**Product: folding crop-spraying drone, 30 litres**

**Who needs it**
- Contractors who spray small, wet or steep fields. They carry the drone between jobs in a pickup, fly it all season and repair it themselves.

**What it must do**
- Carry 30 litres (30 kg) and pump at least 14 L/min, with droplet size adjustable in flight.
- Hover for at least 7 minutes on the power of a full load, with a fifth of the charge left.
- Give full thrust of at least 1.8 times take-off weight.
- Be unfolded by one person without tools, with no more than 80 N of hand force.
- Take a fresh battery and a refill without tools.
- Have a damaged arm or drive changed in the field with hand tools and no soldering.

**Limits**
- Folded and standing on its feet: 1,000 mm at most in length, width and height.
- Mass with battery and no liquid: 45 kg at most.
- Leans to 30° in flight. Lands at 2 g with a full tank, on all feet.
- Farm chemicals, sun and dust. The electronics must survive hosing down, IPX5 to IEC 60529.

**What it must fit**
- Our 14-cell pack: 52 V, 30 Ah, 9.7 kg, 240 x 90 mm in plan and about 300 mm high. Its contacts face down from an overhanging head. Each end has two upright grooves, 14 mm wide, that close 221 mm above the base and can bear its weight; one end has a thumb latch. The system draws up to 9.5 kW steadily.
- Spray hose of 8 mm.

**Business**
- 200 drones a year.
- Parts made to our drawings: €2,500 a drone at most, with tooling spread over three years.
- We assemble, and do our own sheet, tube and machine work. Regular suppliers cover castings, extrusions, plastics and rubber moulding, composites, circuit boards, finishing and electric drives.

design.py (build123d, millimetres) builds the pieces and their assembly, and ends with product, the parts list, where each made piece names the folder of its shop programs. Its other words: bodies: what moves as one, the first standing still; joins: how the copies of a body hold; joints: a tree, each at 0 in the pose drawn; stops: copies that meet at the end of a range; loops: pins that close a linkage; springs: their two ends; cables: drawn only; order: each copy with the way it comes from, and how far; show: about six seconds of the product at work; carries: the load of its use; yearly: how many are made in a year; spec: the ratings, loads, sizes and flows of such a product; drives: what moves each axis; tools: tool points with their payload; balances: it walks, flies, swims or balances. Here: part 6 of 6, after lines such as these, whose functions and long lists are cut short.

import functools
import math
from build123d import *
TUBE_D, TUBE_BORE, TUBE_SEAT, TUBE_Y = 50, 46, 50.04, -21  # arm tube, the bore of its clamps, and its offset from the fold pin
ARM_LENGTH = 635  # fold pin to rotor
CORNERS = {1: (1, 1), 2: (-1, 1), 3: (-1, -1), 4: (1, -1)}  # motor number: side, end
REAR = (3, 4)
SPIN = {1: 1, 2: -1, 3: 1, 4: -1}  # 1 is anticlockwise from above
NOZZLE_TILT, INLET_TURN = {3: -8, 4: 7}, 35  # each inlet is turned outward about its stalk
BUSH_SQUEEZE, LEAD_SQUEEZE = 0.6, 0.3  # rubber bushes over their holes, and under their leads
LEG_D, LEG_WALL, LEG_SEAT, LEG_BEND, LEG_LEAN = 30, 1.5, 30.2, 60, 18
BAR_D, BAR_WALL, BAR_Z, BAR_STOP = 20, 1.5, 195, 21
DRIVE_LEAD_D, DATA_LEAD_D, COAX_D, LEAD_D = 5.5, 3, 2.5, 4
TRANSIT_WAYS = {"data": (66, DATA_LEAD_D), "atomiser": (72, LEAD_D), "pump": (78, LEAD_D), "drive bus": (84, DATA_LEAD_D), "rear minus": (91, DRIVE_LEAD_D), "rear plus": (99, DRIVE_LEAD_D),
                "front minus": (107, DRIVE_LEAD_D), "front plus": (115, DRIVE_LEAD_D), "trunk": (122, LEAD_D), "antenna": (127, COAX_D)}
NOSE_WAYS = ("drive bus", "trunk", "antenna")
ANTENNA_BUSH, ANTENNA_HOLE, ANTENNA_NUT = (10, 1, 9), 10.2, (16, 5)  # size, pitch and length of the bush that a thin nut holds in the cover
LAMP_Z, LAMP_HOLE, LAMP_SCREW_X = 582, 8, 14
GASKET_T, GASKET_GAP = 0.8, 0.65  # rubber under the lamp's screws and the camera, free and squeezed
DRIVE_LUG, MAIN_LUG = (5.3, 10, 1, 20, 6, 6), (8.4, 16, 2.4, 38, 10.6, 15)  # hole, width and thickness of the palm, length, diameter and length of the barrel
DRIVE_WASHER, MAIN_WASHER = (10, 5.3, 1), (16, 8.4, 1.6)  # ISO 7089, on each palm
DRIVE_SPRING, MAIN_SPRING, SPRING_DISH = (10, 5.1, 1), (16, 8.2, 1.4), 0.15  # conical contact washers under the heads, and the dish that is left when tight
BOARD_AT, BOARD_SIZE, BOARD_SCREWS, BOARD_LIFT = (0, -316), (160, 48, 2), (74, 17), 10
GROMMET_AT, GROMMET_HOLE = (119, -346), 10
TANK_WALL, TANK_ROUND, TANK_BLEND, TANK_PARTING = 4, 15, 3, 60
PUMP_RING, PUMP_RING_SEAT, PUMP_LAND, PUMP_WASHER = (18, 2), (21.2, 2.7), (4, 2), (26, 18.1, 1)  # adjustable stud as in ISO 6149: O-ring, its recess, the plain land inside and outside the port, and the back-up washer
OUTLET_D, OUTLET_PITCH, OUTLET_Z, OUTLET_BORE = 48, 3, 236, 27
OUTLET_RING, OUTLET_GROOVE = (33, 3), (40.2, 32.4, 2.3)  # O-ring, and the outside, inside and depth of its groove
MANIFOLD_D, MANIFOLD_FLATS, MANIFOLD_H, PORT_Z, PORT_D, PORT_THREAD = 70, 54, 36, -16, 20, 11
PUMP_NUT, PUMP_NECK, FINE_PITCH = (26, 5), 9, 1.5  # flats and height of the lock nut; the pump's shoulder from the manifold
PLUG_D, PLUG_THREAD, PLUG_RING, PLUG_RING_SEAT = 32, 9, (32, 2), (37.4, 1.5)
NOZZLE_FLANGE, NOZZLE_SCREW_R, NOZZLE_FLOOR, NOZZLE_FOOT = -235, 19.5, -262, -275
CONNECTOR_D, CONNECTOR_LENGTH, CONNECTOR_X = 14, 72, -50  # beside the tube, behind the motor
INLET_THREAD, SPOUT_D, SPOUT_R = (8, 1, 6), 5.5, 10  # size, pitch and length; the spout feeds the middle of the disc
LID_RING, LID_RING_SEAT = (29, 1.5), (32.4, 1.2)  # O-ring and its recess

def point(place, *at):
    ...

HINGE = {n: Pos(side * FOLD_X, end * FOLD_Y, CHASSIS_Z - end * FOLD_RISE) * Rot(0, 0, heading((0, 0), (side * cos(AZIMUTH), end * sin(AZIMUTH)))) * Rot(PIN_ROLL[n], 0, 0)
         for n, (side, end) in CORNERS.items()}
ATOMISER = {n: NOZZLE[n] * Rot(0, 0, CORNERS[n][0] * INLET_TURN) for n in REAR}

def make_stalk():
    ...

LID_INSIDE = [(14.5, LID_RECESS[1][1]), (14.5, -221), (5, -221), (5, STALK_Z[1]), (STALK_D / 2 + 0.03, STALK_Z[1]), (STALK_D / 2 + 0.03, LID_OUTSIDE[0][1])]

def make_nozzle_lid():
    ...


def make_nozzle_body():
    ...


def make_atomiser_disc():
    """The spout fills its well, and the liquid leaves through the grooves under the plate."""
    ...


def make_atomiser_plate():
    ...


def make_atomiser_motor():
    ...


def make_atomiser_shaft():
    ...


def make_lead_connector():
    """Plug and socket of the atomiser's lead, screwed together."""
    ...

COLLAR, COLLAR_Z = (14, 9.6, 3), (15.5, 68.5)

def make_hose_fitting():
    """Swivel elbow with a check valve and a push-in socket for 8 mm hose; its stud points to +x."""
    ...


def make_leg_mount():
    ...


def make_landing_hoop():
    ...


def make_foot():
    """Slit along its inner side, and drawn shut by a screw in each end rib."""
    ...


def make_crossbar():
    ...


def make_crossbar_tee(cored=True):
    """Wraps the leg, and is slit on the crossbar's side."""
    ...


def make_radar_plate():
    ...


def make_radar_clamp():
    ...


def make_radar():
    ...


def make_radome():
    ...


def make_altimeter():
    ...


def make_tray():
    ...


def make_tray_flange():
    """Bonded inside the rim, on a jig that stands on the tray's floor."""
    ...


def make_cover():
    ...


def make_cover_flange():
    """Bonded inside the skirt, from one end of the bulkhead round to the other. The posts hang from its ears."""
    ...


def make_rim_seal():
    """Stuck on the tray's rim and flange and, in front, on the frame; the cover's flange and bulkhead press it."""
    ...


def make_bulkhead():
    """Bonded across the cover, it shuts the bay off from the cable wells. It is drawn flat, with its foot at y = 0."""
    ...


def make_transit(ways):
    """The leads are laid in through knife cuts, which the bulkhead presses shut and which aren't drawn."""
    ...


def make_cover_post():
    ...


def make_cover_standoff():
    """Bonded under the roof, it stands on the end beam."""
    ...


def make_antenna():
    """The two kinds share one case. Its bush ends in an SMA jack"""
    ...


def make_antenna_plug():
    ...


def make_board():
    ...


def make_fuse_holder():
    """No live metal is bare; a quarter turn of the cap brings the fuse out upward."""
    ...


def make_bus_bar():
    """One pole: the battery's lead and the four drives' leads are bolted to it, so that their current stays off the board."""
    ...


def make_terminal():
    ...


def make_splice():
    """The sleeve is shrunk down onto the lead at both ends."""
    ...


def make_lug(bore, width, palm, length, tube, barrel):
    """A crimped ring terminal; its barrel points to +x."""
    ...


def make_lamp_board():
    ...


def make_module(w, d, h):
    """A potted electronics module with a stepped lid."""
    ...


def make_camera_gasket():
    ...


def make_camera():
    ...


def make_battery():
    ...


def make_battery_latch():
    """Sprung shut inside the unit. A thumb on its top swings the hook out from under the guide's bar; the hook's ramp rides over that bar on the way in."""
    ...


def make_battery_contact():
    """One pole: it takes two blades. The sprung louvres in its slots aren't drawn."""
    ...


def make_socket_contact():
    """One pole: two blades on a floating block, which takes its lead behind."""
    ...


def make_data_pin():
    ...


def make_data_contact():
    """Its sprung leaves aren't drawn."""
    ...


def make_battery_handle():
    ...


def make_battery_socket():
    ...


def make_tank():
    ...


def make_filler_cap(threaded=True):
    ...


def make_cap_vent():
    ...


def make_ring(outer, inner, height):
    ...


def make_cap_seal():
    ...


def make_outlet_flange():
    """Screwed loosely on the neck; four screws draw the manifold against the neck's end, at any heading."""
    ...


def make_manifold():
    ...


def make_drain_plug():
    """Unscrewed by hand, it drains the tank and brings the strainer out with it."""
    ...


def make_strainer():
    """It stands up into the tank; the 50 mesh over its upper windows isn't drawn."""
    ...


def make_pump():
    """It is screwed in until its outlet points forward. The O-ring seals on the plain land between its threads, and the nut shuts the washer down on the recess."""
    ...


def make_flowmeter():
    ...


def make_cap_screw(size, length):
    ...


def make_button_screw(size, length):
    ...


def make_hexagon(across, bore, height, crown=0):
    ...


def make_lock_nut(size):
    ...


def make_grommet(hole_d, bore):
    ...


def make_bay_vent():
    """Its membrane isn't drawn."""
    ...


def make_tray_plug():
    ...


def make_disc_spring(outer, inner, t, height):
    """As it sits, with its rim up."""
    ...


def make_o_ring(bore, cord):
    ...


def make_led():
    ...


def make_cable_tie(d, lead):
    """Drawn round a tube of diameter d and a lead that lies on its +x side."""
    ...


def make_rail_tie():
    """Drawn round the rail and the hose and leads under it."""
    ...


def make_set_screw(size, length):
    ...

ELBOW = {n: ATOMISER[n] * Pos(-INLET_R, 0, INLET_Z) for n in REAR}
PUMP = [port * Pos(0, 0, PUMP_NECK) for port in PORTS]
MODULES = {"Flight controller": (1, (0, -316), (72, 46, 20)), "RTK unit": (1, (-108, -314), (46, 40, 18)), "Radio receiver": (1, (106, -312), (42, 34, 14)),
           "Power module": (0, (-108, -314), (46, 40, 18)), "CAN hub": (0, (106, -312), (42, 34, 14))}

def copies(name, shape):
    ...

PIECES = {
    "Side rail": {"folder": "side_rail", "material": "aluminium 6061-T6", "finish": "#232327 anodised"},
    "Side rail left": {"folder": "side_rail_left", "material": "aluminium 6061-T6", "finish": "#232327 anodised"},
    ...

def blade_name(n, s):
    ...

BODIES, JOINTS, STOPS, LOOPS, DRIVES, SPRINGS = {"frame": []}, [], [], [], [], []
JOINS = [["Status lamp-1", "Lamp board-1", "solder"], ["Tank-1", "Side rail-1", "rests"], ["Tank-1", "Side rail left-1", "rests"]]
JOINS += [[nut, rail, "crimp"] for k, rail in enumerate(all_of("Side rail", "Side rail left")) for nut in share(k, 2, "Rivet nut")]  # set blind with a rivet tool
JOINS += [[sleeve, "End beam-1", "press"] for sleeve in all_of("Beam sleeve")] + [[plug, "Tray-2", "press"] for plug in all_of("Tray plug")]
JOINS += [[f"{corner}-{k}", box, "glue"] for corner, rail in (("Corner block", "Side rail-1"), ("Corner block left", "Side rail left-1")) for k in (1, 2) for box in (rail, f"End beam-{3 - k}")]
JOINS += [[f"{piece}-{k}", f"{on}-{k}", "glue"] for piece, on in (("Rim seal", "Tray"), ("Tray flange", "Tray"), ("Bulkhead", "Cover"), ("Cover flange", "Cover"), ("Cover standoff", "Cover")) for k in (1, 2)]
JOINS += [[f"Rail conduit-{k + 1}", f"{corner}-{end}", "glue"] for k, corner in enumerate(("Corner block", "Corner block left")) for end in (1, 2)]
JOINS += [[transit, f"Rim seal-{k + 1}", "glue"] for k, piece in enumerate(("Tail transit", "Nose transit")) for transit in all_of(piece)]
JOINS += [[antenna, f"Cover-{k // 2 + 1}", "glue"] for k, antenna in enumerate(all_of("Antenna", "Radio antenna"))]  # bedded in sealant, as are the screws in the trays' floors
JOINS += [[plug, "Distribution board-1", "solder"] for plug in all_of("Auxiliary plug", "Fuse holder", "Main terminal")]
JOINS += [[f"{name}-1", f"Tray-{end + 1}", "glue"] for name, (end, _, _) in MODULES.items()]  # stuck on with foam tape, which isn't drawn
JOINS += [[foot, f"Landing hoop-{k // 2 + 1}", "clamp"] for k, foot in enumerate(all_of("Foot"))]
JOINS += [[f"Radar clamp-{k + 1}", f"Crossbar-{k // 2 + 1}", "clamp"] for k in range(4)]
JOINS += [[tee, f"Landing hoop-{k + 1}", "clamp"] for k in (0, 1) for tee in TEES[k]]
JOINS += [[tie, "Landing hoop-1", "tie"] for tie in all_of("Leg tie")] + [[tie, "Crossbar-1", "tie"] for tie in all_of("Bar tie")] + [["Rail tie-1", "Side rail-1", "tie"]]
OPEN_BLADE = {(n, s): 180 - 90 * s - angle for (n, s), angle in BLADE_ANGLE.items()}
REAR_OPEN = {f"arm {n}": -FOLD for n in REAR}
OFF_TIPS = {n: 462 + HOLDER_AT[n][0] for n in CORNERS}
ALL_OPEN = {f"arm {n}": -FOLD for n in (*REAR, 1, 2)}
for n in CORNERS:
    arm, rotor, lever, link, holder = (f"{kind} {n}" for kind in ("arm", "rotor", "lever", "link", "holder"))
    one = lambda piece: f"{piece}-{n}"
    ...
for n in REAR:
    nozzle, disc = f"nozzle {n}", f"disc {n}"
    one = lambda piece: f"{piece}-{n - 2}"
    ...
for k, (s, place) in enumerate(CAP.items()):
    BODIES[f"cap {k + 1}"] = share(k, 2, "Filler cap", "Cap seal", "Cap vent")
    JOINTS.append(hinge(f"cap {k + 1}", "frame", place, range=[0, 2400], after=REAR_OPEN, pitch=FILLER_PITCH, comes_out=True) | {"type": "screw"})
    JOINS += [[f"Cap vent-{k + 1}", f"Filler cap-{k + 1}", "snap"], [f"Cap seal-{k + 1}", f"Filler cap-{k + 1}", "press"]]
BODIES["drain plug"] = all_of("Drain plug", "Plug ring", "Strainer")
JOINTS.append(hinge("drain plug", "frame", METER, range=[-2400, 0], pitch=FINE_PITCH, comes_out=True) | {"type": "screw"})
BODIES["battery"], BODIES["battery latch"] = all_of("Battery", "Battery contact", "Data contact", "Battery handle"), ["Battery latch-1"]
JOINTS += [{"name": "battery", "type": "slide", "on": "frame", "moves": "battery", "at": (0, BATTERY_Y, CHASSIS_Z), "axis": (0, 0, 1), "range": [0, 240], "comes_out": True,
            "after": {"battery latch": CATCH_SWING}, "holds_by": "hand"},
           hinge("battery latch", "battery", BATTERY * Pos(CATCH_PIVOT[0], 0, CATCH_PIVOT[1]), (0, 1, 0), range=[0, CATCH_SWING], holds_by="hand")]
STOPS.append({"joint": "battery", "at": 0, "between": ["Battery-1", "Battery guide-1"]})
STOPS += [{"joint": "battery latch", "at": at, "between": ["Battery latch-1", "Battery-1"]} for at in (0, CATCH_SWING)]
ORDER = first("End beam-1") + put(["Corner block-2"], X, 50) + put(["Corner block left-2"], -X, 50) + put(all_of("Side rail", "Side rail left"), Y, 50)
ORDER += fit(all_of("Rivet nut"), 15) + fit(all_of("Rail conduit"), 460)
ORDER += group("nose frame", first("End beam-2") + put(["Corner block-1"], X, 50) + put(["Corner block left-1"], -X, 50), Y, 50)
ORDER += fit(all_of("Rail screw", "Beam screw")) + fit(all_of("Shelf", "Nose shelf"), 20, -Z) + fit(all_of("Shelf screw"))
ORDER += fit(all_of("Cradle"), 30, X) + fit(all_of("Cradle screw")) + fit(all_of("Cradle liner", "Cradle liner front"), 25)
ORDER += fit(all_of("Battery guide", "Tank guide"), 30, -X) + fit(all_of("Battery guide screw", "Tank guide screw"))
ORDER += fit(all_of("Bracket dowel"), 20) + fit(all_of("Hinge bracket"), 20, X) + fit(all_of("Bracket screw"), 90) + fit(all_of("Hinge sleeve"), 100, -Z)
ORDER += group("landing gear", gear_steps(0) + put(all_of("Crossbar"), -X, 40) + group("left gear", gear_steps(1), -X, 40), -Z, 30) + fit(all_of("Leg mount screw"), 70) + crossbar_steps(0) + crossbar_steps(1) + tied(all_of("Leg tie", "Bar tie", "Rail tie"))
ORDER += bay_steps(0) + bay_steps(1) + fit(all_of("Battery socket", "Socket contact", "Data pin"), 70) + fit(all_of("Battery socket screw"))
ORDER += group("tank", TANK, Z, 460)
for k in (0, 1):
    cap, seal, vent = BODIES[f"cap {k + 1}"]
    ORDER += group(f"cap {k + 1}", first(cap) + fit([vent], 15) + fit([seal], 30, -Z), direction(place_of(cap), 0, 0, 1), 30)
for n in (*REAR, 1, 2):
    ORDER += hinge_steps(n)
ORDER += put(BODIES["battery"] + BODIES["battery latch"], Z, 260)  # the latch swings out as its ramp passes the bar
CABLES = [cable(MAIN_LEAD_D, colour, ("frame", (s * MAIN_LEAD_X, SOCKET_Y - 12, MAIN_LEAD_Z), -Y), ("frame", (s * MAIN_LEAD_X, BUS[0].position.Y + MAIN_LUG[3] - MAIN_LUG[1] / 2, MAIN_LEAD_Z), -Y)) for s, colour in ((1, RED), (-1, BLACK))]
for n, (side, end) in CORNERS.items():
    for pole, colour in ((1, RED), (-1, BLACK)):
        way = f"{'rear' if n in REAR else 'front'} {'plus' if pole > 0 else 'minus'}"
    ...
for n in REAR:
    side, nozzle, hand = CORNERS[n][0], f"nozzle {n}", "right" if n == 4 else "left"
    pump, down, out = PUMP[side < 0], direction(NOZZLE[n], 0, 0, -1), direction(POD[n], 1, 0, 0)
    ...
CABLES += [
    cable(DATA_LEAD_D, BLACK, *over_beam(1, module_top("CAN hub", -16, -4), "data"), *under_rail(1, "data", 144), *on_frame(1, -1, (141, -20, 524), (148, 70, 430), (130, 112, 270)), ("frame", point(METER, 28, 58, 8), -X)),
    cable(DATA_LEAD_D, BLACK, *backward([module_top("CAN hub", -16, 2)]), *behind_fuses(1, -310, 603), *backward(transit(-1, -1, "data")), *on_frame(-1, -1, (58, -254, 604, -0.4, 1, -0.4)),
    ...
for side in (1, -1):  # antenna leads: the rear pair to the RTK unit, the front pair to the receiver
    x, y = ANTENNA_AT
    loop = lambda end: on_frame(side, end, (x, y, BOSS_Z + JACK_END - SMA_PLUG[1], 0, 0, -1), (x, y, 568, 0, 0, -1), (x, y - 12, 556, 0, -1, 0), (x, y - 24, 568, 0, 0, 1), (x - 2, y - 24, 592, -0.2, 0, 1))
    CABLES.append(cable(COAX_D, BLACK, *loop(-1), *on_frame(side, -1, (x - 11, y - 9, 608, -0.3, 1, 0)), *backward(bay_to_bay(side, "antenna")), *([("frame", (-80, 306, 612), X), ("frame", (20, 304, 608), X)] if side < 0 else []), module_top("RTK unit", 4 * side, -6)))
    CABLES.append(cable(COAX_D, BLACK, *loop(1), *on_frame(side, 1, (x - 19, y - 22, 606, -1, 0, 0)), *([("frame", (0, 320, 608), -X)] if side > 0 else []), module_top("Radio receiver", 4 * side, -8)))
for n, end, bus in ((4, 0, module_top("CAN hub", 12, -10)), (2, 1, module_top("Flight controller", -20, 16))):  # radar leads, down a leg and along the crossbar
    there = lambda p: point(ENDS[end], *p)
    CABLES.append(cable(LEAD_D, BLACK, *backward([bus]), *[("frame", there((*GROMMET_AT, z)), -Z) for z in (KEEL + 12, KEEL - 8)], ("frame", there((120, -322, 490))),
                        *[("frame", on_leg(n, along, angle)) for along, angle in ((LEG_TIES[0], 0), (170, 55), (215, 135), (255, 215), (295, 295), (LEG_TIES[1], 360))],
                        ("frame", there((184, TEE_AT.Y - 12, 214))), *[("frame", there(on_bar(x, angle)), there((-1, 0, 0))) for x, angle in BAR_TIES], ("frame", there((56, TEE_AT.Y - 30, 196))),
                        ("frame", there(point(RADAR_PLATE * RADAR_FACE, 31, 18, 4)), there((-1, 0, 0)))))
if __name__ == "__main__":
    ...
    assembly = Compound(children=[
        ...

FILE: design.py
        *copies("Lid bush", make_ring(2 * LID_INSIDE[2][0] + BUSH_SQUEEZE, LEAD_D - LEAD_SQUEEZE, 5)),  # Lid bush
        *copies("Lead connector", make_lead_connector()),  # Lead connector
        *copies("Connector tie", make_cable_tie(TUBE_D, CONNECTOR_D)),  # Connector tie
        *copies("Stalk", make_stalk()),  # Stalk
        *copies("Nozzle lid", make_nozzle_lid()),  # Nozzle lid
        *copies("Lid ring", make_o_ring(*LID_RING)),  # Lid ring
        *copies("Nozzle body", make_nozzle_body()),  # Nozzle body
        *copies("Nozzle screw", make_button_screw(3, 8)),  # Nozzle screw
        *copies("Atomiser motor", make_atomiser_motor()),  # Atomiser motor
        *copies("Atomiser shaft", make_atomiser_shaft()),  # Atomiser shaft
        *copies("Atomiser screw", make_cap_screw(3, 10)),  # Atomiser screw
        *copies("Shaft seal", make_ring(10.2, 3.7, 4)),  # Shaft seal
        *copies("Atomiser disc", make_atomiser_disc()),  # Atomiser disc
        *copies("Disc screw", make_set_screw(3, 6)),  # Disc screw
        *copies("Disc nut", make_lock_nut(4)),  # Disc nut
        *copies("Atomiser plate", make_atomiser_plate()),  # Atomiser plate
        *copies("Plate screw", make_cap_screw(2, 5)),  # Plate screw
        *copies("Hose fitting", make_hose_fitting()),  # Hose fitting
        *copies("Hose collar", make_ring(*COLLAR)),  # Hose collar
        *copies("Leg mount", make_leg_mount()),  # Leg mount
        *copies("Leg mount screw", make_cap_screw(6, 60)),  # Leg mount screw
        *copies("Leg bolt", make_cap_screw(5, 45)),  # Leg bolt
        *copies("Leg nut", make_lock_nut(5)),  # Leg nut
        *copies("Landing hoop", make_landing_hoop()),  # Landing hoop
        *copies("Foot", make_foot()),  # Foot
        *copies("Foot screw", make_cap_screw(3, 20)),  # Foot screw
        *copies("Foot nut", make_lock_nut(3)),  # Foot nut
        *copies("Crossbar", make_crossbar()),  # Crossbar
        *copies("Crossbar tee", make_crossbar_tee()),  # Crossbar tee
        *copies("Tee screw", make_cap_screw(3, 14)),  # Tee screw
        *copies("Tee bolt", make_cap_screw(3, 35)),  # Tee bolt
        *copies("Tee nut", make_lock_nut(3)),  # Tee nut
        *copies("Radar plate", make_radar_plate()),  # Radar plate
        *copies("Radar clamp", make_radar_clamp()),  # Radar clamp
        *copies("Radar clamp screw", make_cap_screw(3, 10)),  # Radar clamp screw
        *copies("Radar", make_radar()),  # Radar
        *copies("Radome", make_radome()),  # Radome
        *copies("Radar screw", make_button_screw(3, 8)),  # Radar screw
        *copies("Height radar", make_altimeter()),  # Height radar
        *copies("Height radar screw", make_button_screw(3, 8)),  # Height radar screw
        *copies("Leg tie", make_cable_tie(LEG_D, LEAD_D)),  # Leg tie
        *copies("Bar tie", make_cable_tie(BAR_D, LEAD_D)),  # Bar tie
        *copies("Rail tie", make_rail_tie()),  # Rail tie
        *copies("Tray", make_tray()),  # Tray
        *copies("Tray flange", make_tray_flange()),  # Tray flange
        *copies("Grommet", make_grommet(GROMMET_HOLE, LEAD_D - LEAD_SQUEEZE)),  # Grommet
        *copies("Bay vent", make_bay_vent()),  # Bay vent
        *copies("Tray plug", make_tray_plug()),  # Tray plug
        *copies("Standoff", make_hexagon(5.5, 3, BOARD_LIFT)),  # Standoff
        *copies("Standoff screw", make_button_screw(3, 10)),  # Standoff screw
        *copies("Distribution board", make_board()),  # Distribution board
        *copies("Board screw", make_button_screw(3, 6)),  # Board screw
        *copies("Auxiliary plug", make_module(10.2, 6.2, 18)),  # Auxiliary plug
        *copies("Fuse holder", make_fuse_holder()),  # Fuse holder
        *copies("Main terminal", make_terminal()),  # Main terminal
        *copies("Bus bar", make_bus_bar()),  # Bus bar
        *copies("Main lug", make_lug(*MAIN_LUG)),  # Main lug
        *copies("Main lug washer", make_ring(*MAIN_WASHER)),  # Main lug washer
        *copies("Main lug spring", make_disc_spring(*MAIN_SPRING, MAIN_SPRING[2] + SPRING_DISH)),  # Main lug spring
        *copies("Main lug screw", make_cap_screw(8, 16)),  # Main lug screw
        *copies("Drive lug", make_lug(*DRIVE_LUG)),  # Drive lug
        *copies("Drive lug washer", make_ring(*DRIVE_WASHER)),  # Drive lug washer
        *copies("Drive lug spring", make_disc_spring(*DRIVE_SPRING, DRIVE_SPRING[2] + SPRING_DISH)),  # Drive lug spring
        *copies("Terminal screw", make_cap_screw(5, 16)),  # Terminal screw
        *copies("Drive lug screw", make_cap_screw(5, 12)),  # Drive lug screw
        *copies("Lead splice", make_splice()),  # Lead splice
        *copies("Lamp board", make_lamp_board()),  # Lamp board
        *copies("Status lamp", make_led()),  # Status lamp
        *copies("Lamp grommet", make_grommet(LAMP_HOLE, 4.6)),  # Lamp grommet
        *copies("Lamp spacer", make_ring(4.5, 2.2, 4)),  # Lamp spacer
        *copies("Sealing washer", make_ring(4, 2.1, GASKET_T)),  # Sealing washer
        *copies("Lamp screw", make_cap_screw(2, 10)),  # Lamp screw
        *copies("Lamp nut", make_hexagon(4, 2, 1.6)),  # Lamp nut
        *copies("Camera gasket", make_camera_gasket()),  # Camera gasket
        *copies("Camera", make_camera()),  # Camera
        *copies("Camera screw", make_cap_screw(2, 8)),  # Camera screw
        *copies("Flight controller", make_module(*MODULES["Flight controller"][2])),  # Flight controller
        *copies("RTK unit", make_module(*MODULES["RTK unit"][2])),  # RTK unit
        *copies("Radio receiver", make_module(*MODULES["Radio receiver"][2])),  # Radio receiver
        *copies("Power module", make_module(*MODULES["Power module"][2])),  # Power module
        *copies("CAN hub", make_module(*MODULES["CAN hub"][2])),  # CAN hub
        *copies("Cover post", make_cover_post()),  # Cover post
        *copies("Post screw", make_button_screw(4, 10)),  # Post screw
        *copies("Cover", make_cover()),  # Cover
        *copies("Cover flange", make_cover_flange()),  # Cover flange
        *copies("Flange screw", make_button_screw(4, 12)),  # Flange screw
        *copies("Cover standoff", make_cover_standoff()),  # Cover standoff
        *copies("Cover screw", make_cap_screw(4, 65)),  # Cover screw
        *copies("Rim seal", make_rim_seal()),  # Rim seal
        *copies("Bulkhead", make_bulkhead()),  # Bulkhead
        *copies("Tail transit", make_transit(TRANSIT_WAYS)),  # Tail transit
        *copies("Nose transit", make_transit(NOSE_WAYS)),  # Nose transit
        *copies("Antenna", make_antenna()),  # Antenna
        *copies("Radio antenna", make_antenna()),  # Radio antenna
        *copies("Antenna nut", make_hexagon(ANTENNA_NUT[0], ANTENNA_BUSH[0], ANTENNA_NUT[1])),  # Antenna nut
        *copies("Antenna plug", make_antenna_plug()),  # Antenna plug
        *copies("Socket contact", make_socket_contact()),  # Socket contact
        *copies("Data pin", make_data_pin()),  # Data pin
        *copies("Battery socket", make_battery_socket()),  # Battery socket
        *copies("Battery socket screw", make_button_screw(5, 16)),  # Battery socket screw
        *copies("Battery", make_battery()),  # Battery
        *copies("Battery contact", make_battery_contact()),  # Battery contact
        *copies("Data contact", make_data_contact()),  # Data contact
        *copies("Battery handle", make_battery_handle()),  # Battery handle
        *copies("Battery latch", make_battery_latch()),  # Battery latch
        *copies("Tank", make_tank()),  # Tank
        *copies("Filler cap", make_filler_cap()),  # Filler cap
        *copies("Cap seal", make_cap_seal()),  # Cap seal
        *copies("Cap vent", make_cap_vent()),  # Cap vent
        *copies("Manifold", make_manifold()),  # Manifold
        *copies("Outlet flange", make_outlet_flange()),  # Outlet flange
        *copies("Manifold screw", make_cap_screw(4, 45)),  # Manifold screw
        *copies("Outlet seal", make_o_ring(*OUTLET_RING)),  # Outlet seal
        *copies("Drain plug", make_drain_plug()),  # Drain plug
        *copies("Plug ring", make_o_ring(*PLUG_RING)),  # Plug ring
        *copies("Strainer", make_strainer()),  # Strainer
        *copies("Pump", make_pump()),  # Pump
        *copies("Pump seal", make_o_ring(*PUMP_RING)),  # Pump seal
        *copies("Pump washer", make_ring(*PUMP_WASHER)),  # Pump washer
        *copies("Pump nut", make_hexagon(PUMP_NUT[0], PORT_D, PUMP_NUT[1])),  # Pump nut
        *copies("Flowmeter", make_flowmeter()),  # Flowmeter
        *copies("Flowmeter screw", make_cap_screw(4, 50)),  # Flowmeter screw
    ])

product = {
    "name": "Folding spraying drone",
    "yearly": 200,
    "pieces": PIECES,
    "bodies": BODIES,
    "joins": JOINS,
    "joints": JOINTS,
    "stops": STOPS,
    "loops": LOOPS,
    "springs": SPRINGS,
    "drives": DRIVES,
    "cables": CABLES,
    "order": ORDER,
    "balances": True,
    "tools": [{"on": "Tank-1", "at": (0, TANK_PARTING, 500), "payload_kg": 30}],
    "carries": [{"on": ["Tank-1"], "newtons": 295}],  # 30 litres
    "show": [{"move": REAR_OPEN, "seconds": 1},
             {"move": ALL_OPEN, "seconds": 1},
             {"move": {f"holder {n}.slide": OFF_TIPS[n] for n in CORNERS}, "seconds": 0.4},
             {"move": {f"holder {n}.turn": 180 * SPIN[n] for n in CORNERS}, "seconds": 0.8},
             {"move": {blade_name(n, s): angle for (n, s), angle in OPEN_BLADE.items()} | {f"nozzle {n}": -NOZZLE_TILT[n] for n in REAR}, "seconds": 0.8},
             {"move": {f"rotor {n}": 1200 * SPIN[n] for n in CORNERS} | {f"disc {n}": 2400 for n in REAR}, "seconds": 2.5, "steady": True, "light": True}],
    "spec": {"grams": 37000, "volts": 52, "watts": 9500,
             "loads": [{"on": "Hinge bracket-4", "newtons": 365, "way": (0, 0, 1), "at": tuple(point(HINGE[4], ARM_LENGTH, TUBE_Y, 0))}],  # one rotor's full thrust, where it acts with the arm open
             "flows": [{"of": "water", "bar": 0.05, "in": (0, TANK_PARTING, OUTLET_Z + 60), "out": tuple(point(PUMP[0], 0, 0, 10)), "bore": 5},
                       {"of": "water", "bar": 1, "in": tuple(point(ELBOW[4], 0, 0, 45)), "out": tuple(point(ATOMISER[4], -SPOUT_R, 0, NOZZLE_FOOT + 0.5)), "bore": 5}]},
}
